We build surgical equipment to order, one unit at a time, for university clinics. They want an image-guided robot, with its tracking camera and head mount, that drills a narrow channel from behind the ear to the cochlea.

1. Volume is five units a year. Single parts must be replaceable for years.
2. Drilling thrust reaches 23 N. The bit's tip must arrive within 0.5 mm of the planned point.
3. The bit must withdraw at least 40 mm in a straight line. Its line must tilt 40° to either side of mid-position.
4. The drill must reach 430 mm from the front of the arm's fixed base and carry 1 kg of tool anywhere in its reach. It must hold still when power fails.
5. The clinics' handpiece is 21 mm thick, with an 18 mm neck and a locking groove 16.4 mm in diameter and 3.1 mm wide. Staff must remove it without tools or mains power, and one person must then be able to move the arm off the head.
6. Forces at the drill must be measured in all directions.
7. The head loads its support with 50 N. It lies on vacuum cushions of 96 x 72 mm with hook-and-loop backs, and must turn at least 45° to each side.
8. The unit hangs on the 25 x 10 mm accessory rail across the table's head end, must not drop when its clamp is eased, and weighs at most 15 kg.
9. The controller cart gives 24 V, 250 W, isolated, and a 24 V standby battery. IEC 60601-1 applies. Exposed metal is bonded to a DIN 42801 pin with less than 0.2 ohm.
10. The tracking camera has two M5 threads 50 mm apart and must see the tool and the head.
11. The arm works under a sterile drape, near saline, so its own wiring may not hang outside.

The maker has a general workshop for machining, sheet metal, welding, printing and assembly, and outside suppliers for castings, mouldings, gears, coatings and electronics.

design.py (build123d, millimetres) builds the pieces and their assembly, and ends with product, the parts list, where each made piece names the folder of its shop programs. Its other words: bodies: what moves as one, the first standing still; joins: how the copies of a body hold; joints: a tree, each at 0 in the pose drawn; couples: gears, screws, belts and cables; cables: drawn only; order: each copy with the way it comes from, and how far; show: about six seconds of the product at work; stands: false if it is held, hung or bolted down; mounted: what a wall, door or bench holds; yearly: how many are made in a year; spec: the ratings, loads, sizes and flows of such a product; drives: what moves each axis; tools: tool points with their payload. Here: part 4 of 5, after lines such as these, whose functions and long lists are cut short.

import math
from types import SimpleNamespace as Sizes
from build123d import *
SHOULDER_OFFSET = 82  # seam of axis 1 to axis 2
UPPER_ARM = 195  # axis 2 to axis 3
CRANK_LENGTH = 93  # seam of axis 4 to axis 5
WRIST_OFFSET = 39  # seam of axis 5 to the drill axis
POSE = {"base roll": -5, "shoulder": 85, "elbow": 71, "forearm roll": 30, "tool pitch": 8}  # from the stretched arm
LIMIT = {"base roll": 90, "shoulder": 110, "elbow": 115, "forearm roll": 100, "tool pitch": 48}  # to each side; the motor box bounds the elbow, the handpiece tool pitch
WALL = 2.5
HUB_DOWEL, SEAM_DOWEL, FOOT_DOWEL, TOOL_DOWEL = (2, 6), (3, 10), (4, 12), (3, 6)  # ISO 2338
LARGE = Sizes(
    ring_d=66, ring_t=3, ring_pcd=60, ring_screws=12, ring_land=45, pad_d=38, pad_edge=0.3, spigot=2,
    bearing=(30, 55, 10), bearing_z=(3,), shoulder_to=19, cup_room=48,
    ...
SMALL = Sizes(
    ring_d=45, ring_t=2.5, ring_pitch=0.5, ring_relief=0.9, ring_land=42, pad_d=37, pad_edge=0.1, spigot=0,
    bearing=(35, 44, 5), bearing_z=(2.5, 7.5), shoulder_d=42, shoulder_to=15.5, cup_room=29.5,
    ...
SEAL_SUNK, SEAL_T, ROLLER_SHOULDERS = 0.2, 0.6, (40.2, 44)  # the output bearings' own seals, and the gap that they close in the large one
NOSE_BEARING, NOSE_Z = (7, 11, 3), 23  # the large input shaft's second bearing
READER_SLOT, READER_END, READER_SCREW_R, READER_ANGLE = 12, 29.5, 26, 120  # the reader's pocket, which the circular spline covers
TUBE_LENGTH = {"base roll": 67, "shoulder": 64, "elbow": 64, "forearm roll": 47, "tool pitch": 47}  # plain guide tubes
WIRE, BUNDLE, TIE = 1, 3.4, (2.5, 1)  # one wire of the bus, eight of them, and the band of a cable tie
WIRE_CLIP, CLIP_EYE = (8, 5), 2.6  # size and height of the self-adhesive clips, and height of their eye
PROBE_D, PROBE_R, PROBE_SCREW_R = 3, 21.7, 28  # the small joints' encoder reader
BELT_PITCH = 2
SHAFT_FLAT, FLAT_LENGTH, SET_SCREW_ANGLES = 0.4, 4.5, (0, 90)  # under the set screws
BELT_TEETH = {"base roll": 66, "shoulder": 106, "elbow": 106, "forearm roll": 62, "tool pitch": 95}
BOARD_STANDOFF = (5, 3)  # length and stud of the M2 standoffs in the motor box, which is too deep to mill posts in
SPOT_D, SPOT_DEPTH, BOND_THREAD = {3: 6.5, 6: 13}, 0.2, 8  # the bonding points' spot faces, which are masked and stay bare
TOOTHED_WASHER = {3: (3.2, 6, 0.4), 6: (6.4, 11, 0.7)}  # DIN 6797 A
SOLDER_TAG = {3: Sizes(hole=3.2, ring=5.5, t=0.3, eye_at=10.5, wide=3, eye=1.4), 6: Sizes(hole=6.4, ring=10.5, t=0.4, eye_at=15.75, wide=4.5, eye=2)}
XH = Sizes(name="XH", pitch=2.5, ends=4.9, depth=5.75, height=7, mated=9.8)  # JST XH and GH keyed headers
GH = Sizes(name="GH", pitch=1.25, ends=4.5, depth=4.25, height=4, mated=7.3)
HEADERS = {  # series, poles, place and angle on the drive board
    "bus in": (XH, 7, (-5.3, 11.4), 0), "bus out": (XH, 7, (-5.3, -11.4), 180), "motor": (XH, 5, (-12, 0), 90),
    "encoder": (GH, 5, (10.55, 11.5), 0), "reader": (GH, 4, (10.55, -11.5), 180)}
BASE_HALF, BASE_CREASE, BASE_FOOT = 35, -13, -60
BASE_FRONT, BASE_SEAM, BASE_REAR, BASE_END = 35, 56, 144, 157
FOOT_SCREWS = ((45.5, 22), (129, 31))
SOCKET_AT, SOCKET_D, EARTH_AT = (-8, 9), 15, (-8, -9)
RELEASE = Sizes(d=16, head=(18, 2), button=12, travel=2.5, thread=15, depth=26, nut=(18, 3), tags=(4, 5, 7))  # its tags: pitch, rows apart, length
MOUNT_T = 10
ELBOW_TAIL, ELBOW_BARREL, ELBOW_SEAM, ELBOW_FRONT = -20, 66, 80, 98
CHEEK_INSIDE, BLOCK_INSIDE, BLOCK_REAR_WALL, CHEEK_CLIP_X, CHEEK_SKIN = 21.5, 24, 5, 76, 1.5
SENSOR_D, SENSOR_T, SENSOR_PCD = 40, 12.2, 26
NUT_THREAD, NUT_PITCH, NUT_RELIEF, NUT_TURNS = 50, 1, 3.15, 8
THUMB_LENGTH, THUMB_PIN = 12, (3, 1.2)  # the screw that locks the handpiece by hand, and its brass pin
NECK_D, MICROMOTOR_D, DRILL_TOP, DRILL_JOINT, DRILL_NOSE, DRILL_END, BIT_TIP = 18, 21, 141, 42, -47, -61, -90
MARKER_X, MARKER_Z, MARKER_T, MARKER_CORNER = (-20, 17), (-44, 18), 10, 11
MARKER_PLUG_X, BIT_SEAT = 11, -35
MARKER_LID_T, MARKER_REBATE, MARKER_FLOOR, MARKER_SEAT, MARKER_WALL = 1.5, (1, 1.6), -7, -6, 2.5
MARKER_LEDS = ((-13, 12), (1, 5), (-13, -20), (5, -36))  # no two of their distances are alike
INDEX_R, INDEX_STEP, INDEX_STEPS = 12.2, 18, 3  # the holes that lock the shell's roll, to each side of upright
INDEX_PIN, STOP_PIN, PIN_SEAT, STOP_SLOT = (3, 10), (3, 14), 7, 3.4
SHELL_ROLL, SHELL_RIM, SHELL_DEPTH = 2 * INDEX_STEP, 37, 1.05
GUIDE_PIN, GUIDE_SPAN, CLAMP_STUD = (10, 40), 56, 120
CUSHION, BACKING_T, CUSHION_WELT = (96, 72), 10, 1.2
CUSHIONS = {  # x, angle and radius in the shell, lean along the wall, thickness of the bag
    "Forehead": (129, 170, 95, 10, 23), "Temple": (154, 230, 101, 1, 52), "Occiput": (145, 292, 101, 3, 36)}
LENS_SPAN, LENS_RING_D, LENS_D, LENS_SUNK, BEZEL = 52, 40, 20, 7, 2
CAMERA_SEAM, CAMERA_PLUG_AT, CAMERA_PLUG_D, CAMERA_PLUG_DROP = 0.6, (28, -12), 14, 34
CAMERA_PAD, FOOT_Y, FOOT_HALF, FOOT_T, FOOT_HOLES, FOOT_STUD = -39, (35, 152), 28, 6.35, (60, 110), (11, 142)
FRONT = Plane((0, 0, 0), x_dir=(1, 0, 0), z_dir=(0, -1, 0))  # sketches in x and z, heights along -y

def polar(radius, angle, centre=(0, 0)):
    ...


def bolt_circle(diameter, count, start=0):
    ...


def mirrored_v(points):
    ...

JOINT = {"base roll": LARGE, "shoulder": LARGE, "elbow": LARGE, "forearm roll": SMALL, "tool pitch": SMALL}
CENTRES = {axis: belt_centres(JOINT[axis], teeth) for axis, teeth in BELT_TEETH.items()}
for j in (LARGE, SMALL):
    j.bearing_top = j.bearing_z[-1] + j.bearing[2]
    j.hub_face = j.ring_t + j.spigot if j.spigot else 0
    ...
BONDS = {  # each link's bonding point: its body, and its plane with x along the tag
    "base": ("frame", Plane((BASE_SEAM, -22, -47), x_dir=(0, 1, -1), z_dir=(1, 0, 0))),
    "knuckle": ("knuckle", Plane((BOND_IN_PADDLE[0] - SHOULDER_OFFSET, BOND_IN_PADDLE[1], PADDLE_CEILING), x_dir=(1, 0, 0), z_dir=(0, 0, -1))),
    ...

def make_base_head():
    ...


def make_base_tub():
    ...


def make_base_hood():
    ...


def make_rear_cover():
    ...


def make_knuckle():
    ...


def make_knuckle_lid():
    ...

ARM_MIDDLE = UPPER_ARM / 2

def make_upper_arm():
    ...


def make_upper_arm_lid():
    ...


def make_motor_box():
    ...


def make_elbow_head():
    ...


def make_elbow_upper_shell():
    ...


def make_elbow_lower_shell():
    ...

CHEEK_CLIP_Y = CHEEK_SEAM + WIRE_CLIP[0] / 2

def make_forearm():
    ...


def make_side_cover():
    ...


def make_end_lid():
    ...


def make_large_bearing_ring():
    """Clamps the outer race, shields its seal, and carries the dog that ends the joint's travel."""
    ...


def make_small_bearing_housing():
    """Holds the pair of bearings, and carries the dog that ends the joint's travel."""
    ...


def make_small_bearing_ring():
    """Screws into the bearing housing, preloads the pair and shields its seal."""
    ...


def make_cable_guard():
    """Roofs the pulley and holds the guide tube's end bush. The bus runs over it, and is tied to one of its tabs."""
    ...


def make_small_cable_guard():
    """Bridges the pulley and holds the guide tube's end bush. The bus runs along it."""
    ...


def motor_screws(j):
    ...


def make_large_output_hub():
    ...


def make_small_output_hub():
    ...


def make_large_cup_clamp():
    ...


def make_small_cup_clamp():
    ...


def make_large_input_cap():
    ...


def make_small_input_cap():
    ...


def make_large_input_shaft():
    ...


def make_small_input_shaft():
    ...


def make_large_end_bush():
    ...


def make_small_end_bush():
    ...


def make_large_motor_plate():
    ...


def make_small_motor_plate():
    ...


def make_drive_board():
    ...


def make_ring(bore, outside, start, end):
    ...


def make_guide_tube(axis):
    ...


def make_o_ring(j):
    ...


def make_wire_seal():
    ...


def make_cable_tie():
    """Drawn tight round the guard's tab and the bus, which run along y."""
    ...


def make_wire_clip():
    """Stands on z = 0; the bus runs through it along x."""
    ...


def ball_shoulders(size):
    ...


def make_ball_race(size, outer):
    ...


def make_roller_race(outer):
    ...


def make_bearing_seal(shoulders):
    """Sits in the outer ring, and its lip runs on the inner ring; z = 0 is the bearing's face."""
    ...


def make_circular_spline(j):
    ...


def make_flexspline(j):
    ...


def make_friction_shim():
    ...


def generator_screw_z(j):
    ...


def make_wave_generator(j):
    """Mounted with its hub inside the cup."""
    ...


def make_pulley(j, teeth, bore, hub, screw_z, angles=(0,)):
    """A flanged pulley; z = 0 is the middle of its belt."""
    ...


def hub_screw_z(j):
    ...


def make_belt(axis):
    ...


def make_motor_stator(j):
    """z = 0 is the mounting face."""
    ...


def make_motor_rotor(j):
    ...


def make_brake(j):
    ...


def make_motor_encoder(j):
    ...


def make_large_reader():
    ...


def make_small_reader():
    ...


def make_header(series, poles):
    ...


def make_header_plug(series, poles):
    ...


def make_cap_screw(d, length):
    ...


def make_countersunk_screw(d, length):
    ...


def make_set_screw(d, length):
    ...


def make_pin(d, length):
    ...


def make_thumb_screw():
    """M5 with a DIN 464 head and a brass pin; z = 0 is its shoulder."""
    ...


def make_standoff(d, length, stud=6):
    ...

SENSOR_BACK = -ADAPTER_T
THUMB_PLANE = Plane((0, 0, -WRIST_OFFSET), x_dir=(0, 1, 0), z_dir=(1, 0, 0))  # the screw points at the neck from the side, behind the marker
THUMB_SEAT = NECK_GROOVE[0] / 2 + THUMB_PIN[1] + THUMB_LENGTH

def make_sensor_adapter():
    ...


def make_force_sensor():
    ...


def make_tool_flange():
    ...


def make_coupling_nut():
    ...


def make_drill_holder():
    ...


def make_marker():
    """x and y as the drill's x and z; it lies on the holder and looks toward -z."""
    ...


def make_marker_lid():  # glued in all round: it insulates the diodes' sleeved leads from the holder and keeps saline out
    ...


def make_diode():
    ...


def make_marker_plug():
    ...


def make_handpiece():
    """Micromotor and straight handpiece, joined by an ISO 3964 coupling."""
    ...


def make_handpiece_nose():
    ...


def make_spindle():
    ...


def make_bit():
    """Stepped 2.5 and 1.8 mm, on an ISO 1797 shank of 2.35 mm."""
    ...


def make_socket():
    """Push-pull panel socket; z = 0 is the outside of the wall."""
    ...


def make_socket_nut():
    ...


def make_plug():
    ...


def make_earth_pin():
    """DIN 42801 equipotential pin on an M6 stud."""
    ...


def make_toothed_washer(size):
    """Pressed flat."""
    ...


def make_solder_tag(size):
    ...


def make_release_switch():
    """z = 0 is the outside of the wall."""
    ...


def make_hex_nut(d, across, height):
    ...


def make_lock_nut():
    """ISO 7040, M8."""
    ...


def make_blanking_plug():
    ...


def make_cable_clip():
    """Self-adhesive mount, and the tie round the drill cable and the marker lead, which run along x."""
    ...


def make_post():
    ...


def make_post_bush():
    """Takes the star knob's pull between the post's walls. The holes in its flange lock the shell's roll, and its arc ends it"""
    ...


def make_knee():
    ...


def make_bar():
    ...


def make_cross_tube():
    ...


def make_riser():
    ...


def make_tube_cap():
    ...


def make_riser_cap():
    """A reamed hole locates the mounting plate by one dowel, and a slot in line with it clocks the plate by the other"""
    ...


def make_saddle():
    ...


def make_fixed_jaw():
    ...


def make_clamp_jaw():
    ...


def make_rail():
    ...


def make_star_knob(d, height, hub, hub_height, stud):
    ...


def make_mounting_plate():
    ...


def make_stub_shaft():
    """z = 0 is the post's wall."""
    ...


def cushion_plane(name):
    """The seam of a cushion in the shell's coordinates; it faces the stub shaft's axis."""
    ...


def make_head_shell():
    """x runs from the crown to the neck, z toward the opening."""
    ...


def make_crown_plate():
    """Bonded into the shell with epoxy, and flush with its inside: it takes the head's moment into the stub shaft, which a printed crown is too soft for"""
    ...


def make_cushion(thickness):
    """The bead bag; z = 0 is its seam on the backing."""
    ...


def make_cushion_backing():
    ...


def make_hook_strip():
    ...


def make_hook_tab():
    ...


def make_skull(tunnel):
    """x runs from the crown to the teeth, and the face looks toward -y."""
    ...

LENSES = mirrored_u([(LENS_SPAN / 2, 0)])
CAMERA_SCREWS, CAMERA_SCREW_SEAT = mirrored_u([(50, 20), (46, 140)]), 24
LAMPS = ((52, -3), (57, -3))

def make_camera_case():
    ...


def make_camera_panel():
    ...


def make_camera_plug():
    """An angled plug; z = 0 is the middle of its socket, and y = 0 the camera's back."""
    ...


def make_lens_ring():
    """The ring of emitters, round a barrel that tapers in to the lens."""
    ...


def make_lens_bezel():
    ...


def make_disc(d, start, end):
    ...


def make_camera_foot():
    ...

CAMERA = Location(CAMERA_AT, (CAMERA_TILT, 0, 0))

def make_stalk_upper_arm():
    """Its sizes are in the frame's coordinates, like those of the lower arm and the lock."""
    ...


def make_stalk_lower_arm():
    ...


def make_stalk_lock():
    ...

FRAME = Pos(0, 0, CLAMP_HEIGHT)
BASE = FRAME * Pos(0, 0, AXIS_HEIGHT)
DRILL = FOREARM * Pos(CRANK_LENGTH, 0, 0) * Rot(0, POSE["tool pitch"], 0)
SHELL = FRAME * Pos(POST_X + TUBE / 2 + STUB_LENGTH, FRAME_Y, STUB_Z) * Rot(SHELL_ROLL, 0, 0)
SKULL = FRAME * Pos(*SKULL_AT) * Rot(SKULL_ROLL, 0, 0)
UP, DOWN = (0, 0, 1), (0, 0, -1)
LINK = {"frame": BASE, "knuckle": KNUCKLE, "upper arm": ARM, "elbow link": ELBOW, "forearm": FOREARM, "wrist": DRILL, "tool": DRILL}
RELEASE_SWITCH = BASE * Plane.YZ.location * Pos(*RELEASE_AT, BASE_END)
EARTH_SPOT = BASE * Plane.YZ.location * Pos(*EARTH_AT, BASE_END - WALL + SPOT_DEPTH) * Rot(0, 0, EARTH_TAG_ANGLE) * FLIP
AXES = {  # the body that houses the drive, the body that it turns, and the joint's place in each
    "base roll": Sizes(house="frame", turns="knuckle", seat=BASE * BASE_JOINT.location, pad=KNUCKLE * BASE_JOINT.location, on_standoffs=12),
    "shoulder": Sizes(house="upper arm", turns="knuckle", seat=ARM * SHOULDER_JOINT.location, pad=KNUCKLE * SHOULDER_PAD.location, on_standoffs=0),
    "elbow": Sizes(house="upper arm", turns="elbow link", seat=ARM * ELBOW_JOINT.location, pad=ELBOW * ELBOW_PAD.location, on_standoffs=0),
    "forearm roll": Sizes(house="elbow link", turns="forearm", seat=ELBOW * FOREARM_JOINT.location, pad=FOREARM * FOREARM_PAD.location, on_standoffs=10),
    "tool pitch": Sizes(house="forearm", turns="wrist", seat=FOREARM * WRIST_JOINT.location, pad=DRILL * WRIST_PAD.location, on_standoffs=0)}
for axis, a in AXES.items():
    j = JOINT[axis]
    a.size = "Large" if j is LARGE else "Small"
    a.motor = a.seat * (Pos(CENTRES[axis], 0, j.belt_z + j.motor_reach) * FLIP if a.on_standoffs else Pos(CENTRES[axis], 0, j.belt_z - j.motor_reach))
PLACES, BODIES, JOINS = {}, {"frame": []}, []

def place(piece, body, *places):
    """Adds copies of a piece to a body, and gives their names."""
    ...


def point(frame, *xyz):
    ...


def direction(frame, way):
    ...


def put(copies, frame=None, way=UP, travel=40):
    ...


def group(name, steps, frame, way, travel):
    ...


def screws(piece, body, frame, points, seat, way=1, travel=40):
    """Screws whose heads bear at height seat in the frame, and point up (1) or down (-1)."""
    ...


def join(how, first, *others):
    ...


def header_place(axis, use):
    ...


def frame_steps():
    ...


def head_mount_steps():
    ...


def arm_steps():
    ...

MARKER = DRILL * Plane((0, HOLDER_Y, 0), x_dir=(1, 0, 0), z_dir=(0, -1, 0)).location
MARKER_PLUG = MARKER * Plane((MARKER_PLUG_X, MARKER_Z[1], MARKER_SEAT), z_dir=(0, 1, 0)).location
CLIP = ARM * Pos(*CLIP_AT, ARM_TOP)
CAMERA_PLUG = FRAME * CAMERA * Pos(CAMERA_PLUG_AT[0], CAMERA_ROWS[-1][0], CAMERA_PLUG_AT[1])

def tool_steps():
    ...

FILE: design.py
def drill_steps():
    """The drill slides in along its bit, down to its shoulder. The thumb screw's pin enters its groove and presses it onto the holder's two lands.
    With the screw eased by two turns it comes out the same way, with no tool and no power."""
    handpiece, spindle, bit = place("Handpiece", "tool", DRILL), place("Handpiece spindle", "spindle", DRILL), place("Drill bit", "spindle", DRILL)
    join("press", spindle, bit)  # the handpiece's own collet, which opens to change the bit
    drill = [put(handpiece + place("Handpiece nose", "tool", DRILL) + spindle), put(bit, DRILL, DOWN, 35)]
    return [*group("drill", drill, DRILL, UP, 120), screws("Thumb screw", "tool", AXES["tool pitch"].pad * THUMB_PLANE.location, [(0, 0)], THUMB_SEAT, 1, THUMB_LENGTH + 1)]


def camera_steps():
    camera, face = FRAME * CAMERA, FRAME * CAMERA * FRONT.location
    lenses = [face * Pos(*lens) for lens in LENSES]
    unit = (place("Camera", "frame", camera) + place("Camera lens ring", "frame", *lenses) + place("Camera lens", "frame", *lenses)
            + place("Camera front panel", "frame", camera) + place("Camera bezel", "frame", *lenses)
            + place("Camera plug", "frame", CAMERA_PLUG) + place("Camera lamp", "frame", *[face * Pos(*lamp) for lamp in LAMPS]) + place("Camera screw", "frame", *[camera * Pos(*at, CAMERA_SCREW_SEAT) for at in CAMERA_SCREWS]))
    head = [put(unit), put(place("Camera foot", "frame", camera * Pos(0, 0, CAMERA_PAD)), camera, DOWN),
            screws("Screw M5x12", "frame", camera, [(0, y) for y in FOOT_HOLES], CAMERA_PAD - FOOT_T, -1)]
    stalk = place("Stalk lower arm", "frame", FRAME) + place("Stalk lock", "frame", FRAME) + place("Stalk upper arm", "frame", FRAME)
    plug = place("Plug", "frame", BASE * Plane.YZ.location * Pos(*SOCKET_AT, BASE_END))
    join("press", ["Socket-1"], plug)  # a push-pull latch
    return [put(stalk, FRAME, UP, 20), *group("camera", head, camera, UP, 20), put(plug, BASE, (1, 0, 0), 20)]


# Screws inside the joints are of class 12.9, countersunk ones of 10.9, the others A2-70; all go in with medium thread locker
# The small hubs' screws take 0.5 N m, 1 kN each, which puts 76 MPa on the land that clamps their bearings
# The bus is threaded wire by wire, and gets its contacts and plugs afterwards; to open a joint, the contacts unlatch from their plug
ORDER = [*frame_steps(), *head_mount_steps(), *group("arm", arm_steps() + tool_steps(), FRAME, UP, 150),
         screws("Screw M4x16", "frame", BASE, mirrored_v(FOOT_SCREWS), BASE_FOOT - MOUNT_T, -1, 25), *drill_steps(), *camera_steps()]


def copies(piece, shape):
    return [where * shape for where in PLACES[piece]]


if __name__ == "__main__":
    assembly = Compound(children=[
        *copies("Base head", make_base_head()),  # Base head
        *copies("Base tub", make_base_tub()),  # Base tub
        *copies("Base hood", make_base_hood()),  # Base hood
        *copies("Rear cover", make_rear_cover()),  # Rear cover
        *copies("Knuckle", make_knuckle()),  # Knuckle
        *copies("Knuckle lid", make_knuckle_lid()),  # Knuckle lid
        *copies("Upper arm", make_upper_arm()),  # Upper arm
        *copies("Upper arm lid", make_upper_arm_lid()),  # Upper arm lid
        *copies("Motor box", make_motor_box()),  # Motor box
        *copies("Elbow head", make_elbow_head()),  # Elbow head
        *copies("Elbow upper shell", make_elbow_upper_shell()),  # Elbow upper shell
        *copies("Elbow lower shell", make_elbow_lower_shell()),  # Elbow lower shell
        *copies("Forearm", make_forearm()),  # Forearm
        *copies("Side cover", make_side_cover()),  # Side cover
        *copies("End lid", make_end_lid()),  # End lid
        *copies("Mounting plate", make_mounting_plate()),  # Mounting plate
        *copies("Camera foot", make_camera_foot()),  # Camera foot
        *copies("Large output hub", make_large_output_hub()),  # Large output hub
        *copies("Large bearing ring", make_large_bearing_ring()),  # Large bearing ring
        *copies("Large cup clamp", make_large_cup_clamp()),  # Large cup clamp
        *copies("Large input cap", make_large_input_cap()),  # Large input cap
        *copies("Large input shaft", make_large_input_shaft()),  # Large input shaft
        *copies("Large motor plate", make_large_motor_plate()),  # Large motor plate
        *copies("Large circular spline", make_circular_spline(LARGE)),  # Large circular spline
        *copies("Large flexspline", make_flexspline(LARGE)),  # Large flexspline
        *copies("Large wave generator", make_wave_generator(LARGE)),  # Large wave generator
        *copies("Large motor stator", make_motor_stator(LARGE)),  # Large motor stator
        *copies("Large motor rotor", make_motor_rotor(LARGE)),  # Large motor rotor
        *copies("Large motor brake", make_brake(LARGE)),  # Large motor brake
        *copies("Large motor encoder", make_motor_encoder(LARGE)),  # Large motor encoder
        *copies("Large joint pulley", make_pulley(LARGE, LARGE.teeth[0], LARGE.shaft_d, (LARGE.collar_d, LARGE.pulley_boss), 0, SET_SCREW_ANGLES)),  # Large joint pulley
        *copies("Large motor pulley", make_pulley(LARGE, LARGE.teeth[1], LARGE.motor_shaft, LARGE.pulley_hub, hub_screw_z(LARGE))),  # Large motor pulley
        *copies("Large encoder ring", make_ring(*LARGE.code_ring, *LARGE.code_z)),  # Large encoder ring
        *copies("Large encoder reader", make_large_reader()),  # Large encoder reader
        *copies("Large guide tube", make_guide_tube("shoulder")),  # Large guide tube
        *copies("Large end bush", make_large_end_bush()),  # Large end bush
        *copies("Large tube O-ring", make_o_ring(LARGE)),  # Large tube O-ring
        *copies("Large input bearing outer ring", make_ball_race(LARGE.input_bearing, True)),  # Large input bearing outer ring
        *copies("Large input bearing inner ring", make_ball_race(LARGE.input_bearing, False)),  # Large input bearing inner ring
        *copies("Small output hub", make_small_output_hub()),  # Small output hub
        *copies("Small bearing housing", make_small_bearing_housing()),  # Small bearing housing
        *copies("Small bearing ring", make_small_bearing_ring()),  # Small bearing ring
        *copies("Small cup clamp", make_small_cup_clamp()),  # Small cup clamp
        *copies("Small input cap", make_small_input_cap()),  # Small input cap
        *copies("Small input shaft", make_small_input_shaft()),  # Small input shaft
        *copies("Small motor plate", make_small_motor_plate()),  # Small motor plate
        *copies("Small circular spline", make_circular_spline(SMALL)),  # Small circular spline
        *copies("Small flexspline", make_flexspline(SMALL)),  # Small flexspline
        *copies("Small wave generator", make_wave_generator(SMALL)),  # Small wave generator
        *copies("Small motor stator", make_motor_stator(SMALL)),  # Small motor stator
        *copies("Small motor rotor", make_motor_rotor(SMALL)),  # Small motor rotor
        *copies("Small motor brake", make_brake(SMALL)),  # Small motor brake
        *copies("Small motor encoder", make_motor_encoder(SMALL)),  # Small motor encoder
        *copies("Small joint pulley", make_pulley(SMALL, SMALL.teeth[0], SMALL.shaft_d, (SMALL.collar_d, SMALL.pulley_boss), 0, SET_SCREW_ANGLES)),  # Small joint pulley
        *copies("Small motor pulley", make_pulley(SMALL, SMALL.teeth[1], SMALL.motor_shaft, SMALL.pulley_hub, hub_screw_z(SMALL))),  # Small motor pulley
        *copies("Small encoder ring", make_ring(*SMALL.code_ring, *SMALL.code_z)),  # Small encoder ring
        *copies("Small encoder reader", make_small_reader()),  # Small encoder reader
        *copies("Small guide tube", make_guide_tube("tool pitch")),  # Small guide tube
        *copies("Small end bush", make_small_end_bush()),  # Small end bush
        *copies("Small tube O-ring", make_o_ring(SMALL)),  # Small tube O-ring
        *copies("Small cable guard", make_small_cable_guard()),  # Small cable guard
        *copies("Small input bearing outer ring", make_ball_race(SMALL.input_bearing, True)),  # Small input bearing outer ring
        *copies("Small input bearing inner ring", make_ball_race(SMALL.input_bearing, False)),  # Small input bearing inner ring
        *copies("Crossed roller bearing outer ring", make_roller_race(True)),  # Crossed roller bearing outer ring
        *copies("Thin-section bearing outer ring", make_ball_race(SMALL.bearing, True)),  # Thin-section bearing outer ring
        *copies("Nose bearing outer ring", make_ball_race(NOSE_BEARING, True)),  # Nose bearing outer ring
        *copies("Crossed roller bearing inner ring", make_roller_race(False)),  # Crossed roller bearing inner ring
        *copies("Thin-section bearing inner ring", make_ball_race(SMALL.bearing, False)),  # Thin-section bearing inner ring
        *copies("Nose bearing inner ring", make_ball_race(NOSE_BEARING, False)),  # Nose bearing inner ring
        *copies("Crossed roller bearing seal", make_bearing_seal(ROLLER_SHOULDERS)),  # Crossed roller bearing seal
        *copies("Thin-section bearing seal", make_bearing_seal(ball_shoulders(SMALL.bearing))),  # Thin-section bearing seal
        *copies("Base guide tube", make_guide_tube("base roll")),  # Base guide tube
        *copies("Cable guard", make_cable_guard()),  # Cable guard
        *copies("Cable tie", make_cable_tie()),  # Cable tie
        *copies("Wire clip", make_wire_clip()),  # Wire clip
        *copies("Wire seal", make_wire_seal()),  # Wire seal
        *copies("Friction shim", make_friction_shim()),  # Friction shim
        *copies("Base roll belt", make_belt("base roll")),  # Base roll belt
        *copies("Shoulder belt", make_belt("shoulder")),  # Shoulder belt
        *copies("Elbow belt", make_belt("elbow")),  # Elbow belt
        *copies("Forearm roll belt", make_belt("forearm roll")),  # Forearm roll belt
        *copies("Tool pitch belt", make_belt("tool pitch")),  # Tool pitch belt
        *copies("Drive board", make_drive_board()),  # Drive board
        *copies("Sensor adapter", make_sensor_adapter()),  # Sensor adapter
        *copies("Tool flange", make_tool_flange()),  # Tool flange
        *copies("Coupling nut", make_coupling_nut()),  # Coupling nut
        *copies("Drill holder", make_drill_holder()),  # Drill holder
        *copies("Marker", make_marker()),  # Marker
        *copies("Marker lid", make_marker_lid()),  # Marker lid
        *copies("Header XH 7", make_header(XH, 7)),  # Header XH 7
        *copies("Lead plug XH 7", make_header_plug(XH, 7)),  # Lead plug XH 7
        *copies("Header XH 5", make_header(XH, 5)),  # Header XH 5
        *copies("Lead plug XH 5", make_header_plug(XH, 5)),  # Lead plug XH 5
        *copies("Header GH 5", make_header(GH, 5)),  # Header GH 5
        *copies("Lead plug GH 5", make_header_plug(GH, 5)),  # Lead plug GH 5
        *copies("Header GH 4", make_header(GH, 4)),  # Header GH 4
        *copies("Lead plug GH 4", make_header_plug(GH, 4)),  # Lead plug GH 4
        *copies("Bar", make_bar()),  # Bar
        *copies("Knee", make_knee()),  # Knee
        *copies("Post", make_post()),  # Post
        *copies("Post bush", make_post_bush()),  # Post bush
        *copies("Cross tube", make_cross_tube()),  # Cross tube
        *copies("Riser", make_riser()),  # Riser
        *copies("Tube cap", make_tube_cap()),  # Tube cap
        *copies("Riser cap", make_riser_cap()),  # Riser cap
        *copies("Saddle", make_saddle()),  # Saddle
        *copies("Fixed jaw", make_fixed_jaw()),  # Fixed jaw
        *copies("Crown plate", make_crown_plate()),  # Crown plate
        *copies("Clamp jaw", make_clamp_jaw()),  # Clamp jaw
        *copies("Stub shaft", make_stub_shaft()),  # Stub shaft
        *copies("Head shell", make_head_shell()),  # Head shell
        *copies("Force sensor", make_force_sensor()),  # Force sensor

        *copies("Handpiece", make_handpiece()),  # Handpiece
        *copies("Handpiece nose", make_handpiece_nose()),  # Handpiece nose
        *copies("Handpiece spindle", make_spindle()),  # Handpiece spindle
        *copies("Drill bit", make_bit()),  # Drill bit
        *copies("Infrared diode", make_diode()),  # Infrared diode
        *copies("Marker plug", make_marker_plug()),  # Marker plug
        *copies("Socket", make_socket()),  # Socket
        *copies("Socket nut", make_socket_nut()),  # Socket nut
        *copies("Plug", make_plug()),  # Plug
        *copies("Earth pin", make_earth_pin()),  # Earth pin
        *copies("Thin nut M6", make_hex_nut(6, 10, 3.2)),  # Thin nut M6
        *copies("Toothed washer M6", make_toothed_washer(6)),  # Toothed washer M6
        *copies("Toothed washer M3", make_toothed_washer(3)),  # Toothed washer M3
        *copies("Solder tag M6", make_solder_tag(6)),  # Solder tag M6
        *copies("Solder tag M3", make_solder_tag(3)),  # Solder tag M3
        *copies("Brake release switch", make_release_switch()),  # Brake release switch
        *copies("Brake release button", make_disc(RELEASE.button, -RELEASE.travel, RELEASE.head[1])),  # Brake release button
        *copies("Brake release nut", make_hex_nut(RELEASE.d, *RELEASE.nut)),  # Brake release nut
        *copies("Blanking plug", make_blanking_plug()),  # Blanking plug
        *copies("Cable clip", make_cable_clip()),  # Cable clip
        *copies("Table rail", make_rail()),  # Table rail
        *copies("Clamp knob", make_star_knob(40, 19, 14, 4, CLAMP_STUD)),  # Clamp knob
        *copies("Lock nut M8", make_lock_nut()),  # Lock nut M8
        *copies("Thumb screw", make_thumb_screw()),  # Thumb screw
        *copies("Star knob", make_star_knob(46, 32, 30, 11, 20)),  # Star knob
        *copies("Knob washer", make_ring(8.4, 30, 0, 2.5)),  # Knob washer
        *copies("Forehead cushion", make_cushion(CUSHIONS["Forehead"][-1])),  # Forehead cushion
        *copies("Forehead cushion backing", make_cushion_backing()),  # Forehead cushion backing
        *copies("Forehead hook strip", make_hook_strip()),  # Forehead hook strip
        *copies("Forehead hook tab", make_hook_tab()),  # Forehead hook tab
        *copies("Temple cushion", make_cushion(CUSHIONS["Temple"][-1])),  # Temple cushion
        *copies("Temple cushion backing", make_cushion_backing()),  # Temple cushion backing
        *copies("Temple hook strip", make_hook_strip()),  # Temple hook strip
        *copies("Occiput cushion", make_cushion(CUSHIONS["Occiput"][-1])),  # Occiput cushion
        *copies("Occiput cushion backing", make_cushion_backing()),  # Occiput cushion backing
        *copies("Occiput hook strip", make_hook_strip()),  # Occiput hook strip
        *copies("Skull model", make_skull(Plane(SKULL.inverse() * DRILL))),  # Skull model
        *copies("Camera", make_camera_case()),  # Camera
        *copies("Camera plug", make_camera_plug()),  # Camera plug
        *copies("Camera lens ring", make_lens_ring()),  # Camera lens ring
        *copies("Camera lens", make_disc(LENS_D, -LENS_SUNK, 1.5 - LENS_SUNK)),  # Camera lens
        *copies("Camera bezel", make_lens_bezel()),  # Camera bezel
        *copies("Camera front panel", make_camera_panel()),  # Camera front panel
        *copies("Camera lamp", make_disc(3, -3, -0.6)),  # Camera lamp
        *copies("Camera screw", make_cap_screw(2.5, 4)),  # Camera screw
        *copies("Stalk lower arm", make_stalk_lower_arm()),  # Stalk lower arm
        *copies("Stalk upper arm", make_stalk_upper_arm()),  # Stalk upper arm
        *copies("Stalk lock", make_stalk_lock()),  # Stalk lock
        *copies("Standoff M3x12", make_standoff(3, 12)),  # Standoff M3x12
        *copies("Standoff M2.5x10", make_standoff(2.5, 10)),  # Standoff M2.5x10
        *copies("Standoff M2x5", make_standoff(2, *BOARD_STANDOFF)),  # Standoff M2x5
        *copies("Countersunk screw M2.5x8", make_countersunk_screw(2.5, 8)),  # Countersunk screw M2.5x8
        *copies("Countersunk screw M2x8", make_countersunk_screw(2, 8)),  # Countersunk screw M2x8
        *copies("Countersunk screw M3x8", make_countersunk_screw(3, 8)),  # Countersunk screw M3x8
        *copies("Countersunk screw M4x30", make_countersunk_screw(4, 30)),  # Countersunk screw M4x30
        *copies("Dowel pin 2x6", make_pin(*HUB_DOWEL)),  # Dowel pin 2x6
        *copies("Dowel pin 3x6", make_pin(*TOOL_DOWEL)),  # Dowel pin 3x6
        *copies("Dowel pin 3x10", make_pin(*SEAM_DOWEL)),  # Dowel pin 3x10
        *copies("Dowel pin 3x14", make_pin(*STOP_PIN)),  # Dowel pin 3x14
        *copies("Dowel pin 4x12", make_pin(*FOOT_DOWEL)),  # Dowel pin 4x12
        *copies("Dowel pin 10x40", make_pin(*GUIDE_PIN)),  # Dowel pin 10x40
        *copies("Screw M2.5x10", make_cap_screw(2.5, 10)),  # Screw M2.5x10
        *copies("Screw M2.5x12", make_cap_screw(2.5, 12)),  # Screw M2.5x12
        *copies("Screw M2.5x14", make_cap_screw(2.5, 14)),  # Screw M2.5x14
        *copies("Screw M2.5x16", make_cap_screw(2.5, 16)),  # Screw M2.5x16
        *copies("Screw M2.5x6", make_cap_screw(2.5, 6)),  # Screw M2.5x6
        *copies("Screw M2.5x8", make_cap_screw(2.5, 8)),  # Screw M2.5x8
        *copies("Screw M2x5", make_cap_screw(2, 5)),  # Screw M2x5
        *copies("Screw M2x6", make_cap_screw(2, 6)),  # Screw M2x6
        *copies("Screw M2x8", make_cap_screw(2, 8)),  # Screw M2x8
        *copies("Screw M2x20", make_cap_screw(2, 20)),  # Screw M2x20
        *copies("Screw M3x10", make_cap_screw(3, 10)),  # Screw M3x10
        *copies("Screw M3x12", make_cap_screw(3, 12)),  # Screw M3x12
        *copies("Screw M3x16", make_cap_screw(3, 16)),  # Screw M3x16
        *copies("Screw M3x6", make_cap_screw(3, 6)),  # Screw M3x6
        *copies("Screw M3x8", make_cap_screw(3, 8)),  # Screw M3x8
        *copies("Screw M4x16", make_cap_screw(4, 16)),  # Screw M4x16
        *copies("Screw M5x12", make_cap_screw(5, 12)),  # Screw M5x12
        *copies("Set screw M2x3", make_set_screw(2, 3)),  # Set screw M2x3
        *copies("Set screw M3x5", make_set_screw(3, 5)),  # Set screw M3x5
    ])


# ---------------------------------------------------------------- The product

ALUMINIUM, STAINLESS, STEEL, ACETAL = "aluminium 6061-T6", "stainless steel 303", "mild steel S235", "acetal (POM)"
CHAMPAGNE, BRIGHT, GREY = "#b9b5a0 anodised aluminium", "stainless steel", "#8e8d8b paint"
LARGE_REDUCER = "strain wave reducer size 17, cup type with rigid hollow wave generator, 120 to 1, 24 N m"
SMALL_REDUCER = "strain wave reducer size 11, cup type with rigid hollow wave generator, 100 to 1, 5 N m"
LARGE_MOTOR = "brushless servo motor 40 mm, 24 V 30 W, 0.1 N m at 1.6 A, with spring-applied brake 0.2 N m and 1024-line encoder"
SMALL_MOTOR = "brushless servo motor 22 mm, 24 V 15 W, 0.02 N m at 0.8 A, with spring-applied brake 0.05 N m and 512-line encoder"
ROLLER_BEARING = "sealed crossed roller bearing 3010 UU 30 x 55 x 10, split outer ring, 8.36 kN"
THIN_BEARING = "sealed thin section ball bearing 6707-2RS 35 x 44 x 5, matched for preload"
DRILL_UNIT = "brushless surgical drill motor with straight handpiece, 24 V 60 W, 0.04 N m"
CAMERA_UNIT = "infrared stereo tracking camera, 12 V 10 W"
STALK_UNIT = "articulated arm with central lock, M6 ends"
SOCKET = "push-pull panel socket size 2, M15 x 1, keyed, 10 poles, 8 A"
RELEASE_UNIT = "panel push button 16 mm, momentary, flush, two changeover contacts, 3 A"
COARSE = {2: 0.4, 2.5: 0.45, 3: 0.5, 5: 0.8, 6: 1, 8: 1.25}


def made(name, material, finish, **more):
    return {"folder": name.lower().replace(" ", "_"), "material": material, "finish": finish, **more}


def bought(name, material, finish, grams, threads=None, **more):
    return {"bought": name, "material": material, "finish": finish, "grams": grams, **({"threads": threads} if threads else {}), **more}


def thread(d, start, end, male=False, pitch=None):
    return {"male": male, "d": d, "pitch": pitch or COARSE[d], "from": list(start), "to": list(end)}


def generator_threads(j):
    z = generator_screw_z(j)
    return [thread(j.set_screw, (*polar(j.generator_hub / 2, angle), z), (*polar(j.shaft_d / 2, angle), z)) for angle in SET_SCREW_ANGLES]


def pulley_thread(j, bore, height, reach, angles=(0,)):
    return [thread(j.set_screw, (*polar(reach, angle), height), (*polar(bore / 2, angle), height)) for angle in angles]


def belt_entry(axis):
    teeth = BELT_TEETH[axis]
    return bought(f"timing belt round-tooth 2 mm, {JOINT[axis].belt_w} wide, endless, {teeth * BELT_PITCH} long, {teeth} teeth", "rubber", "black rubber", 1.5, flexible=True)


def tube_entry(axis, grams):
    return bought(f"thin-wall stainless tube {JOINT[axis].tube[0]} x 0.25, {TUBE_LENGTH[axis]} long, edges polished round", "stainless steel 304", BRIGHT, grams)


def hinge(name, carrier, moves, frame, way=UP, **more):
    return {"name": name, "type": "hinge", "on": carrier, "moves": moves, "at": point(frame, 0, 0, 0), "axis": direction(frame, way), **more}


CHAIN = {  # carrying body, moving body, the way of a positive angle in the joint's plane; rated and peak N m, degrees a second
    "base roll": ("frame", "knuckle", UP, 16.8, 25, 30), "shoulder": ("knuckle", "upper arm", UP, 16.8, 20, 30), "elbow": ("upper arm", "elbow link", UP, 16.8, 20, 30),
    "forearm roll": ("elbow link", "forearm", DOWN, 2.8, 6, 60), "tool pitch": ("forearm", "wrist", DOWN, 2.8, 4, 60)}
# Within these ranges the controller also keeps all links off the head
joints, couples, drives = [], [], []
for axis, (carrier, moves, way, rated, peak, speed) in CHAIN.items():
    a, ratio = AXES[axis], JOINT[axis].ratio
    joints += [hinge(axis, carrier, moves, a.seat, way, range=[-LIMIT[axis] - POSE[axis], LIMIT[axis] - POSE[axis]]),
               hinge(axis + " input", a.house, axis + " input", a.seat, way), hinge(axis + " rotor", a.house, axis + " rotor", a.seat * Pos(CENTRES[axis], 0, 0), way)]
    couples += [{"follows": axis + " input", "drive": axis, "ratio": -ratio if a.house == carrier else ratio, "between": a.generator + a.cup, "unit": True},
                {"follows": axis + " rotor", "drive": axis + " input", "between": a.pinion + a.wheel, "belt": a.belt[0]}]
    drives.append({"joint": axis, "by": a.stator + a.rotor, "rated": rated, "peak": peak, "speed": speed, "brake": True})  # motor x belt x reducer x 70%, peak limited by the driver
flange, clear = AXES["tool pitch"].pad, {"base roll": -20}  # the tool is changed with the arm lifted off the head
joints += [hinge("coupling nut", "wrist", "nut", flange, UP, range=[0, 360 * NUT_TURNS], after=clear, holds_by=["Coupling nut-1", "Tool flange-1"]),
           {**hinge("tool change", "wrist", "tool", flange, DOWN, range=[0, NUT_PITCH * NUT_TURNS], after=clear, comes_out=True), "type": "slide"},
           hinge("spindle", "tool", "spindle", DRILL, DOWN),
           {**hinge("brake release", "frame", "release button", RELEASE_SWITCH, DOWN, range=[0, RELEASE.travel]), "type": "slide"}]
unlocked, roll = INDEX_PIN[1] - PIN_SEAT + 0.5, INDEX_STEPS * INDEX_STEP  # the eased star knob lets the shell slide off its index pin
eased = 360 * unlocked / COARSE[8]
joints += [{**hinge("head roll", "frame", "head mount", SHELL, (1, 0, 0), holds_by=["Stub shaft-1", "Post bush-1"]), "type": "turn-slide",
            "range": {"slide": [0, unlocked], "turn": [-roll - SHELL_ROLL, roll - SHELL_ROLL]}, "after": {"base roll": -40, "star knob": eased, "head roll.slide": unlocked}},
           {**hinge("star knob", "head mount", "star knob", SHELL, (-1, 0, 0), range=[0, 5 * eased], comes_out=True), "type": "screw", "pitch": COARSE[8]}]
couples.append({"follows": "tool change", "drive": "coupling nut", "ratio": NUT_PITCH / 360, "between": ["Drill holder-1", "Coupling nut-1"]})
drives.append({"joint": "spindle", "by": ["Handpiece-1", "Handpiece spindle-1"], "rated": 0.04, "peak": 0.06, "speed": 30000})

# Supply: two rails from the isolated 24 V medical supply in the controller's cabinet, each behind an electronic breaker there, and a CAN pair, through the plug on the rear cover.
# The motor rail (5 A) feeds bridges and brakes. At peak torque and full speed the five motors take 3.8 A from it (a bridge draws the motor's power, not its phase current), the brakes 1 A.
# The logic rail (1 A, 0.3 A in use) feeds controllers, encoders and the force sensor, and stays on through every stop.
# The foot pedal is an input of the controller, which stops the axes under power and then closes the brakes. The two-channel emergency stop does the same,
# and its relay cuts the motor rail and the drill's 0.3 s later. A board whose motor rail fails shorts its motor and drops its brake at once, through a 36 V clamp.
# The release pair (24 V 0.5 A) comes from the cabinet's standby battery, and no stop cuts it. While the button on the rear cover is held, both leads of axis 1's brake
# are on this pair and off their board: with no mains or a dead board, one hand presses it and the other takes the wrist and swings the arm up off the head.
# The bus is seven loose PTFE wires of 0.25 mm2, 1 mm thick: two for the motor rail, two for ground, the logic rail and the CAN pair; no wire or contact takes over 3 A.
# It runs through the guide tubes from drive board to drive board; the last board needs one wire of the motor rail, and four wires go on to the force sensor, which terminates the CAN pair.
# Bonding: 0.75 mm2 from the earth pin to the base, then a 0.25 mm2 wire with the bus through each joint, from tag to tag and on to the force sensor's case; under 0.1 ohm in all.
# Each lead to a board in a cover has a service loop: plugged in, the rear cover comes off by 80 mm, the motor box by 90 and the end lid by 60.
# Each drive board makes 5 V 0.6 A and 3.3 V 0.25 A and serves one axis: its bridge feeds the motor (2.4 A at the peak; 1.7 A on the small ones)
# and its switch the brake (0.2 A), both from the "motor" header; the motor's encoder and the output's reader each have a header. Its lamp is for service, with the cover off.
# The drill (24 V 2.5 A), the marker (four diodes, each limited to 50 mA in the cabinet) and the camera (12 V 1 A) have their own leads, outside the arm.
BEND = 3.05  # least radius, in diameters
HOOD_LOOP = (Plane((0, 0, 6), x_dir=(0, 1, 0), z_dir=(1, 0, 0)), 18)  # plane and radius of the service loops: under the hood, and round the motors' tails
SHOULDER_LOOP, ELBOW_LOOP = ((Plane((x, 0, 0)), 19.2) for x in (CENTRES["shoulder"], UPPER_ARM - CENTRES["elbow"]))
BLOCK_LOOP = (Plane((CRANK_LENGTH - CENTRES["tool pitch"], 0, 0), x_dir=(1, 0, 0), z_dir=(0, -1, 0)), 14)


def loop(stowed, start, end, first, last):
    """The corners of a service loop, from one angle and height to another."""
    (plane, radius), steps = stowed, abs(end - start) // 45
    return [tuple(plane.from_local_coords((*polar(radius, start + (end - start) * k / steps), first + (last - first) * k / steps))) for k in range(steps + 1)]


LEADS = {  # the angle at which a lead leaves its unit, and its corners in the link
    "base roll": {"motor": (-135, [(100, 21, -14), *loop(HOOD_LOOP, 0, 315, 96, 93), (97, 25, -19), (112, 25, -40), (130, 14, -40)]),
                  "encoder": (135, [(126, -14, -21), (110, -15, -13), *loop(HOOD_LOOP, 225, 540, 102, 99), (105, -21, -4), (131, -14, -14), (136, -11, -25)]),
                  "reader": (0, [(66, 21, 13), *loop(HOOD_LOOP, 45, 540, 73, 76), (77, -18, -14), (118, -19, -22), (131, -17, -40)])},
    "shoulder": {"motor": (-45, [(90, -21, 3), *loop(SHOULDER_LOOP, 270, -45, 0, -3), (86, -25, -5), (86, -27, -27), (76, -14, -29)]),
                 "brake": (90, [(73, 21, -4.5), *loop(SHOULDER_LOOP, 135, 405, -4, -6), (80, 26, -9), (76, 24, -30), (73, -10, -31)]),
                 "encoder": (135, [(62, 14, -19.5), *loop(SHOULDER_LOOP, 180, 450, -20, -26), (66, 12, -29)]),
                 "reader": (0, [(0, 28, 52), (42, 27, 52), (45, 22, 22), (58, 14, 10), (59, 18, -15), *loop(SHOULDER_LOOP, 180, 405, -16, -18), (88, 22, -21), (88, 13, -34)])},
    "elbow": {"motor": (45, [(105, -21, 3), *loop(ELBOW_LOOP, -90, 225, 0, -3), (109, -25, -5), (109, -27, -27), (120, -14, -29)]),
              "brake": (-90, [(122, 21, -4.5), *loop(ELBOW_LOOP, 45, -225, -4, -6), (115, 26, -9), (118, 24, -30), (115, -10, -31)]),
              "encoder": (-135, [(133, 14, -19.5), *loop(ELBOW_LOOP, 0, -270, -20, -26), (124, 9, -26), (108, 9, -28)]),
              "reader": (0, [(195, -28, 52), (153, -27, 52), (150, -22, 22), (137, -14, 10), (136, -18, -15), *loop(ELBOW_LOOP, 0, 270, -16, -18), (134, -21, -20), (137, -12, -30), (131, 10, -33)])},
    "forearm roll": {"motor": (90, [(38, 20, -37.7), (16, 17, -28), (18, 4, -25.4), (30, 2.5, -25.4)]), "brake": (-90, [(26, -18, -37.7), (14, -13, -27), (19, -4, -24.4), (30, -3.75, -24.4)]),
                     "encoder": (90, [(13, 18, -37.7), (9, 13, -22), (44, -3, -23), (53, -9, -24)]), "reader": (0, [(71, 5, -20), (53, 11, -23)])},
    "tool pitch": {"motor": (-90, [(18, -36.5, 17), *loop(BLOCK_LOOP, 150, 420, 37, 41), (26, -36, 21), (27, -4, 20), (24, -1, -11)]),
                   "brake": (-90, [(19, -24.5, 16), *loop(BLOCK_LOOP, 135, 405, 25, 29), (20, -29, 21), (19, -3, 20), (18, 1, -11)]),
                   "encoder": (-90, [(19, -11.5, 15), *loop(BLOCK_LOOP, 135, 405, 12, 20), (14, -21, 19), (11, 2, 15)]),
                   "reader": (0, [(68, -75, 0), (37, -67, 4), (36, -56, 4), *loop(BLOCK_LOOP, 45, 315, 56, 55), (34.2, -54, -4), (34.2, -53, 5), (33, -51, 19), (33, 0, 17)])}}
EARTH_LEAD = [(112, -24, -9), *loop(HOOD_LOOP, 180, -45, 90, 87), (87, -12, -13), (87, -24, -30), (84, -22, -50)]
RELEASE_LEADS = ([(118, -4, 9), (114, 3, 5)],  # from the socket to the open contacts
                 [(113, 21, -35.4), (110, 19, -14), *loop(HOOD_LOOP, 270, 45, 105, 107), (110, 15, 4)],  # from the brake to the common ones
                 [(134, 13, -33), (122, 21, -18), (115, 22, -6)])  # from the board to the closed ones


def on(body, *points, frame=None):
    return [(body, Vector(point(frame or LINK[body], *p))) for p in points]


def at_plug(axis, use, across=0, above=0):
    return on(AXES[axis].house, (across, 0, HEADERS[use][0].mated + above), frame=header_place(axis, use))


def way_point(body, where, way):
    return [body, [round(v, 3) for v in where], [round(v, 5) for v in way.normalized()]]


def laid(d, finish, corners):
    """A cable in straight runs, with a round bend at each corner."""
    runs = [(b - a).normalized() for (_, a), (_, b) in zip(corners, corners[1:])]
    through = [way_point(*corners[0], runs[0])]
    for (body, corner), before, after in zip(corners[1:], runs, runs[1:]):
        turn, radius = math.radians(before.get_angle(after)), BEND * d
        inward, start, steps = (after - before * before.dot(after)).normalized(), corner - before * radius * math.tan(turn / 2), math.ceil(2 * turn)
        for angle in (turn * k / steps for k in range(steps + 1)):
            through.append(way_point(body, start + (before * math.sin(angle) + inward * (1 - math.cos(angle))) * radius, before * math.cos(angle) + inward * math.sin(angle)))
    return {"d": d, "finish": finish, "through": through + [way_point(*corners[-1], runs[-1])]}


def draped(d, finish, points):
    """A cable that hangs in a smooth curve through its points."""
    runs = [(b - a) / (b - a).length ** 2 for (_, a), (_, b) in zip(points, points[1:])]
    return {"d": d, "finish": finish, "through": [way_point(*p, before + after) for p, before, after in zip(points, runs[:1] + runs, runs + runs[-1:])]}


def drive_leads(axis):
    j, a = JOINT[axis], AXES[axis]
    seal_r = j.spline_pcd / 2
    reader = [(READER_SCREW_R - 2, 2.8, j.shoulder_to + 4), (seal_r, 0, j.spline_z - 5), (seal_r, 0, j.cap_top + 6)] if j is LARGE else [(PROBE_R + 1, 0, j.cap_top + 2)]
    for use, (angle, corners) in LEADS[axis].items():
        d, finish, frame, start, end = {
            "motor": (2 if j is LARGE else 1.6, "orange rubber", a.motor, [(*polar(j.motor_d / 2, angle), 3 - j.motor_l)], at_plug(axis, "motor", -XH.pitch)),
            "brake": (1.2, "red rubber", a.motor, [(*polar(j.brake[0] / 2, angle), -j.motor_l - j.brake[1] / 2)], at_plug(axis, "motor", 1.5 * XH.pitch)),
            "encoder": (1.4, "green rubber", a.motor, [(*polar(j.encoder[0] / 2, angle), -j.motor_l - j.brake[1] - 4)], at_plug(axis, "encoder")),
            "reader": (1.2, "blue rubber", a.reader, reader, at_plug(axis, "reader"))}[use]
        yield laid(d, finish, on(a.house, *start, frame=frame) + on(a.house, *corners) + end)


def beside(corners, across):
    """The corners of a wire that keeps its place across a bundle."""
    runs = [(b - a).normalized() for (_, a), (_, b) in zip(corners, corners[1:])]
    side = Plane((0, 0, 0), z_dir=runs[0]).from_local_coords(across)
    for (body, corner), before, after in zip(corners, runs[:1] + runs, runs + runs[-1:]):
        mitre = (before + after).normalized()
        yield body, corner + side - before * (side.dot(mitre) / before.dot(mitre))
        side -= mitre * (2 * side.dot(mitre))


def strands(corners, count):
    """The corners of each wire in a bundle: a ring, with one in the middle if there is room."""
    ring = count - (count > 6)
    return [list(beside(corners, across)) for across in [(0, 0)] * (count > 6) + bolt_circle(1.03 * WIRE / math.sin(math.pi / ring), ring)]


def bus(source, stretches, target, poles=range(7), bonds=()):
    """The wires from one drive board's "bus out" to the next one's "bus in": a bundle through the stretches' corners, which fans out to the plugs.
    The stretches after the first cross the joints; for each, bonds gives the bonding wire's way to the bundle and its way on."""
    wires = strands(sum(stretches, []), len(poles) + bool(bonds))
    for pole, wire in zip(poles, wires):
        fan = lambda axis, use: at_plug(axis, use, (pole - 3) * XH.pitch) + at_plug(axis, use, (pole - 3) * XH.pitch, 5) if axis else []
        yield laid(WIRE, BUS_COLOURS[pole] + " plastic", [*fan(source, "bus out"), *wire, *fan(target, "bus in")[::-1]])
    for k, (before, after) in enumerate(bonds, 1):
        first = sum(map(len, stretches[:k]))
        yield laid(WIRE, EARTH, before + wires[-1][first:first + len(stretches[k])] + after)


def at_tag(spot, rise=6):
    """From the eye of a link's solder tag, and up from it."""
    (body, plane), tag = BONDS[spot], SOLDER_TAG[3]
    top = TOOTHED_WASHER[3][2] + tag.t - SPOT_DEPTH
    return on(body, (tag.eye_at + tag.eye / 2, 0, top), (tag.eye_at + tag.eye / 2, 0, top + rise), frame=LINK[body] * plane.location)


def earth_lead():
    tag, top = SOLDER_TAG[6], TOOTHED_WASHER[6][2] + SOLDER_TAG[6].t
    return laid(1.5, EARTH, on("frame", (tag.eye_at + tag.eye / 2, 0, top), frame=EARTH_SPOT) + on("frame", *EARTH_LEAD) + at_tag("base", 20)[::-1])


def release_leads():
    """A pair of wires to each pair of the button's tags."""
    j, (pitch, rows, length) = LARGE, RELEASE.tags
    starts = (on("frame", (BASE_END - 12, SOCKET_AT[0] + 4, SOCKET_AT[1])), on("frame", (0, -j.brake[0] / 2, -j.motor_l - j.brake[1] / 2), frame=AXES["base roll"].motor),
              at_plug("base roll", "motor", 1.5 * XH.pitch))
    for k, (start, corners) in enumerate(zip(starts, RELEASE_LEADS)):
        for side, finish, wire in zip((1, -1), ("red plastic", "blue plastic"), strands(start + on("frame", *corners), 2)):
            yield laid(WIRE, finish, wire + on("frame", *[((k - 1) * pitch, side * rows / 2, -RELEASE.depth - length - off) for off in (4, 0)], frame=RELEASE_SWITCH))


def from_tube(axis):
    """Out of a large joint's guide tube and over the guard; in the upper arm also behind the guard's leg."""
    tied, a = LARGE.guard_top + BUNDLE / 2, AXES[axis]
    behind = [(3, -28, 53), (36, -28, 53)] if a.house == "upper arm" else []
    return on(a.house, (0, 0, tied + 1.5), (0, -12, tied), (0, -25.5, tied), *behind, frame=a.seat)


def past_motor(axis):
    return on("upper arm", (45, -22, 22), (58, -15, 11), (59, -16, -2), frame=AXES[axis].seat)


def diode_wire(k, side):
    (x, y), lane, height = MARKER_LEDS[k], 9 + side / 2, 0.65 * k - 4.8
    way = [(side / 2 - 3, lane), (side / 2 - 3, -13)] if y < 0 else [(1.3 * side + 2, lane)]  # round the screws
    corners = [(u, v, height) for u, v in [(MARKER_PLUG_X + side / 2, lane), *way]]
    return on("tool", (MARKER_PLUG_X + side / 2, MARKER_Z[1] - 6, MARKER_SEAT + 1.2 + 0.3 * k), *corners, (x + 1.3 * side, y, MARKER_FLOOR + 4), frame=MARKER)


BLACK, HOSE, EARTH = "black rubber", "#e6e6e4 plastic", "#9acd32 plastic"
BUS_COLOURS = ("red", "red", "black", "black", "orange", "yellow", "green")
clip_x, clip_z, tube_y = ELBOW_BARREL + WALL + CLIP_EYE, CLIP_EYE - CHEEK_INSIDE, -WRIST_OFFSET - SMALL.guard_top - BUNDLE / 2
inner_cables = [
    *bus(None, [on("frame", (BASE_END - 12, *SOCKET_AT), (130, *SOCKET_AT), (126, 3, -10))], "base roll"),
    *bus("base roll", [on("frame", (131, -20, -52), (122, -23, -24), (94, -23, -15), *loop(HOOD_LOOP, 180, -135, 84, 80)),
                       on("frame", (78, -24, -2)) + from_tube("base roll")[::-1] + on("knuckle", (-13, 0, 0), (-17, 0, -12)),
                       on("knuckle", (-SHOULDER_OFFSET, 0, -12)) + from_tube("shoulder"),
                       past_motor("shoulder") + on("upper arm", *loop(SHOULDER_LOOP, 270, 540, -9, -13), (60, -22, -14), (62, -22, -27))], "shoulder",
         bonds=[(at_tag("base", 7) + on("frame", (63, -19, -40), (64, -19, -19), (78, -22, -13)), at_tag("knuckle")[::-1]), (at_tag("knuckle"), at_tag("shoulder")[::-1])]),
    *bus("shoulder", [on("upper arm", (ARM_MIDDLE - 4, -5, -30), (ARM_MIDDLE + 4, -5, -30))], "elbow"),
    *bus("elbow", [on("upper arm", (133, 12, -28), (134, 23, -26), (135, 22, -14), *loop(ELBOW_LOOP, 360, 90, -13, -10)) + past_motor("elbow")[::-1],
                   from_tube("elbow")[::-1] + on("elbow link", (0, 0, -12)),
                   on("elbow link", (8, -18, -15), (22, -20, -22))], "forearm roll",
         bonds=[(at_tag("elbow"), at_tag("elbow link")[::-1])]),
    *bus("forearm roll", [on("elbow link", (54, 19, -27)),
                          on("elbow link", (clip_x, 21, -11), (clip_x, 21, 0), (clip_x, 0, 0)) + on("forearm", (11, 0, 0)),
                          on("forearm", (11, -4, -19), (12, -42, -19), (22, -42, -21), (22, -3, -20))], "tool pitch", range(1, 7),
         bonds=[(at_tag("elbow link"), on("forearm", (8, -4, -14), (9, -53, -15), (34, -53, -15), (36, -57, -5), (36, -71, -5)) + at_tag("forearm")[::-1])]),
    *bus("tool pitch", [on("forearm", (32, -3, -18), (31, -44, -19), *loop(BLOCK_LOOP, 270, 45, 45, 49), (36.8, -50, 0), (36.8, -69, 0), (48, -69, -13)),
                        on("forearm", (58, CHEEK_CLIP_Y, clip_z), (84, CHEEK_CLIP_Y, clip_z), (CRANK_LENGTH - 2, tube_y, clip_z), (CRANK_LENGTH, tube_y, 0))
                        + on("wrist", (0, -WRIST_OFFSET - SENSOR_BACK + SENSOR_T / 2, 0))], None, range(3, 7),
         bonds=[(at_tag("forearm"), [])]),
    earth_lead(), *release_leads(),
    *[lead for axis in LEADS for lead in drive_leads(axis)],
    *[laid(0.6, finish, diode_wire(k, side)) for k in range(len(MARKER_LEDS)) for side, finish in ((1, "red rubber"), (-1, BLACK))]]


def free(body, *points):
    return on(body, *points, frame=FRAME)


def clipped(across):
    return on("upper arm", (7, across, 5.5), (-7, across, 5.5), frame=CLIP)


def cushion_port(name, y):
    return on("head mount", (CUSHION[0] / 2 - 7, y, 0), frame=SHELL * cushion_plane(name).location)


slack_loop = [(*polar(17, 60 * k - 90, (240, 55)), 287 + k) for k in range(7)]  # in the marker's lead
outer_cables = [
    draped(7, BLACK, on("tool", (0, 0, DRILL_TOP), (0, 0, DRILL_TOP + 3)) + free("tool", (69, -359, 512), (47, -368, 529), (16, -364, 534)) + free("forearm", (-38, -342, 523), (-92, -305, 492))
           + free("elbow link", (-118, -268, 456)) + free("upper arm", (-113, -231, 436), (-95, -200, 433)) + clipped(-5) + on("upper arm", (120, 4, 73), (60, 8, 73), (10, 12, 74))
           + free("knuckle", (-62, 34, 404), (-30, 60, 360))
           + free("frame", (30, 48, 325), (90, 41, 316), (157, 41, 315), (207, 40, 313), (249, 36, 313), (284, 32, 302), (322, 28, 277), (370, 28, 226), (429, 28, 155))),
    draped(4, BLACK, on("tool", (0, 0, 22), (0, 0, 24), frame=MARKER_PLUG) + free("tool", (106, -298, 419), (100, -324, 419), (79, -345, 410)) + free("forearm", (45, -352, 387), (1, -338, 363), (-43, -312, 352))
           + free("elbow link", (-85, -282, 364), (-109, -258, 395)) + free("upper arm", (-105, -238, 426), (-86, -206, 433)) + clipped(3) + on("upper arm", (120, 11, 71.5), (60, 15, 71.5), (10, 19, 72.5))
           + free("knuckle", (-52, 31, 402), (-24, 52, 348))
           + free("frame", (30, 42, 305), (100, 40, 286), (140, 40, 283), (165, 40, 277), (197, 40, 282), *slack_loop, (274, 30, 289), (291, 26, 275), (297, 24, 247), (323, 24, 212), (355, 24, 175), (371, 24, 146))),
    draped(5, BLACK, on("frame", *[(0, CAMERA_PLUG_D / 2 + 1, -CAMERA_PLUG_DROP - k) for k in (0, 2)], frame=CAMERA_PLUG)
           + free("frame", (159, 86, 414), (170, 80, 382), (190, 74, 358), (222, 58, 335), (257, 28, 308), (292, 14, 286))),
    draped(12, BLACK, on("frame", (BASE_END + 40, *SOCKET_AT), (BASE_END + 42, *SOCKET_AT)) + free("frame", (224, -8, 343), (252, -6, 325), (280, 0, 299), (304, 6, 276))),
    draped(26, BLACK, free("frame", (300, 6, 281), (323, 8, 259), (357, 10, 222), (389, 10, 185), (416, 10, 152))),  # the sleeve that gathers them
    draped(8, HOSE, cushion_port("Forehead", 14) + free("frame", (118, -290, 166), (131, -301, 135), (134, -308, 100), (134, -310, 55))),  # vacuum hoses
    draped(8, HOSE, cushion_port("Temple", -14) + free("frame", (144, -264, 132), (150, -286, 103), (151, -292, 55))),
    draped(8, HOSE, cushion_port("Occiput", -14) + free("frame", (135, -172, 153), (163, -196, 148), (179, -213, 125), (181, -222, 89), (171, -225, 58)))]
cables = inner_cables + outer_cables

ARM_AXES = list(CHAIN)
FEED = {5: (-0.87, 0.23, -0.97, 0.72, 0.69), 12: (-2.06, 0.58, -2.41, 1.69, 1.69), 27: (-4.51, 1.48, -5.8, 3.59, 3.96), 45: (-7.3, 2.9, -10.5, 5.5, 7), 0: (0,) * 5}  # mm back along the drill
PARKED = (-25, -30, -35, -100, 30)


def go(angles, spindle, seconds):
    return {"move": {**dict(zip(ARM_AXES, angles)), "spindle": spindle}, "seconds": seconds}


show = [go(FEED[12], 360, 0.5), go(FEED[27], 720, 0.4), go(FEED[45], 900, 0.4), go(PARKED, 900, 1.6), go(FEED[45], 900, 1.6),
        go(FEED[27], 1260, 0.4), go(FEED[12], 1980, 0.5), go(FEED[5], 2520, 0.4), go(FEED[12], 2880, 0.3), go(FEED[0], 3600, 0.6)]


product = {
    "name": "Image-guided drilling robot for cochlear implantation",
    "yearly": 5,
    "pieces": {
        "Base head": made("Base head", ALUMINIUM, CHAMPAGNE),
        "Base tub": made("Base tub", ALUMINIUM, CHAMPAGNE),
        "Base hood": made("Base hood", ALUMINIUM, CHAMPAGNE),

        "Rear cover": made("Rear cover", ALUMINIUM, CHAMPAGNE),
        "Knuckle": made("Knuckle", ALUMINIUM, CHAMPAGNE),
        "Knuckle lid": made("Knuckle lid", ALUMINIUM, CHAMPAGNE),
        "Upper arm": made("Upper arm", ALUMINIUM, CHAMPAGNE),
        "Upper arm lid": made("Upper arm lid", ALUMINIUM, CHAMPAGNE),
        "Motor box": made("Motor box", ALUMINIUM, CHAMPAGNE),
        "Elbow head": made("Elbow head", ALUMINIUM, CHAMPAGNE),
        "Elbow upper shell": made("Elbow upper shell", ALUMINIUM, CHAMPAGNE),
        "Elbow lower shell": made("Elbow lower shell", ALUMINIUM, CHAMPAGNE),
        "Forearm": made("Forearm", ALUMINIUM, CHAMPAGNE),
        "Side cover": made("Side cover", ALUMINIUM, CHAMPAGNE),
        "End lid": made("End lid", ALUMINIUM, CHAMPAGNE),
        "Mounting plate": made("Mounting plate", ALUMINIUM, CHAMPAGNE),
        "Camera foot": made("Camera foot", ALUMINIUM, CHAMPAGNE),
        "Large output hub": made("Large output hub", "aluminium 7075-T6", "aluminium"),
        "Large bearing ring": made("Large bearing ring", ALUMINIUM, CHAMPAGNE),
        "Large cup clamp": made("Large cup clamp", STAINLESS, BRIGHT),
        "Large input cap": made("Large input cap", ALUMINIUM, "aluminium"),
        "Large input shaft": made("Large input shaft", STAINLESS, BRIGHT),
        "Large motor plate": made("Large motor plate", ALUMINIUM, "aluminium"),
        "Large circular spline": bought(LARGE_REDUCER, "cast iron", "grey steel", 75),
        "Large flexspline": bought(LARGE_REDUCER, "alloy steel", "bright steel", 30),
        "Large wave generator": bought(LARGE_REDUCER, "bearing steel", "bright steel", 45, generator_threads(LARGE)),
        "Large motor stator": bought(LARGE_MOTOR, "steel", "black paint", 160, [thread(LARGE.motor_screw, (x, y, 0), (x, y, -4.5)) for x, y in motor_screws(LARGE)]),
        "Large motor rotor": bought(LARGE_MOTOR, "steel", "bright steel", 50),
        "Large motor brake": bought(LARGE_MOTOR, "steel", "zinc steel", 60),
        "Large motor encoder": bought(LARGE_MOTOR, "PBT-GF30", "black plastic", 10),
        "Large joint pulley": bought("timing pulley GT2, 40 teeth, 6 mm belt, bore 8, no hub, two set screws", "aluminium", "aluminium", 11, pulley_thread(LARGE, LARGE.shaft_d, 0, 11, SET_SCREW_ANGLES)),
        "Large motor pulley": bought("timing pulley GT2, 20 teeth, 6 mm belt, bore 5, one set screw", "aluminium", "aluminium", 6, pulley_thread(LARGE, LARGE.motor_shaft, hub_screw_z(LARGE), LARGE.pulley_hub[0] / 2)),
        "Large encoder ring": bought("magnetic encoder ring 34 x 44 x 2.5, two tracks", "stainless steel", "black rubber", 9),
        "Large encoder reader": bought("magnetic encoder read head, absolute 18 bit, SSI, 5 V", "PBT-GF30", "green plastic", 2),
        "Large guide tube": tube_entry("shoulder", 1.9),
        "Large end bush": made("Large end bush", ACETAL, "white plastic"),
        "Large tube O-ring": {"bought": "ORING 5x1", "material": "rubber NBR", "finish": "black rubber"},
        "Large input bearing outer ring": bought("sealed ball bearing MR128-2RS 8 x 12 x 3.5", "bearing steel", "ground steel", 0.45),
        "Large input bearing inner ring": bought("sealed ball bearing MR128-2RS 8 x 12 x 3.5", "bearing steel", "ground steel", 0.7),
        "Small output hub": made("Small output hub", "aluminium 7075-T6", "aluminium"),
        "Small bearing housing": made("Small bearing housing", "aluminium 7075-T6", "aluminium", threads=[thread(SMALL.ring_d, (0, 0, 0), (0, 0, SMALL.ring_t), False, SMALL.ring_pitch)]),
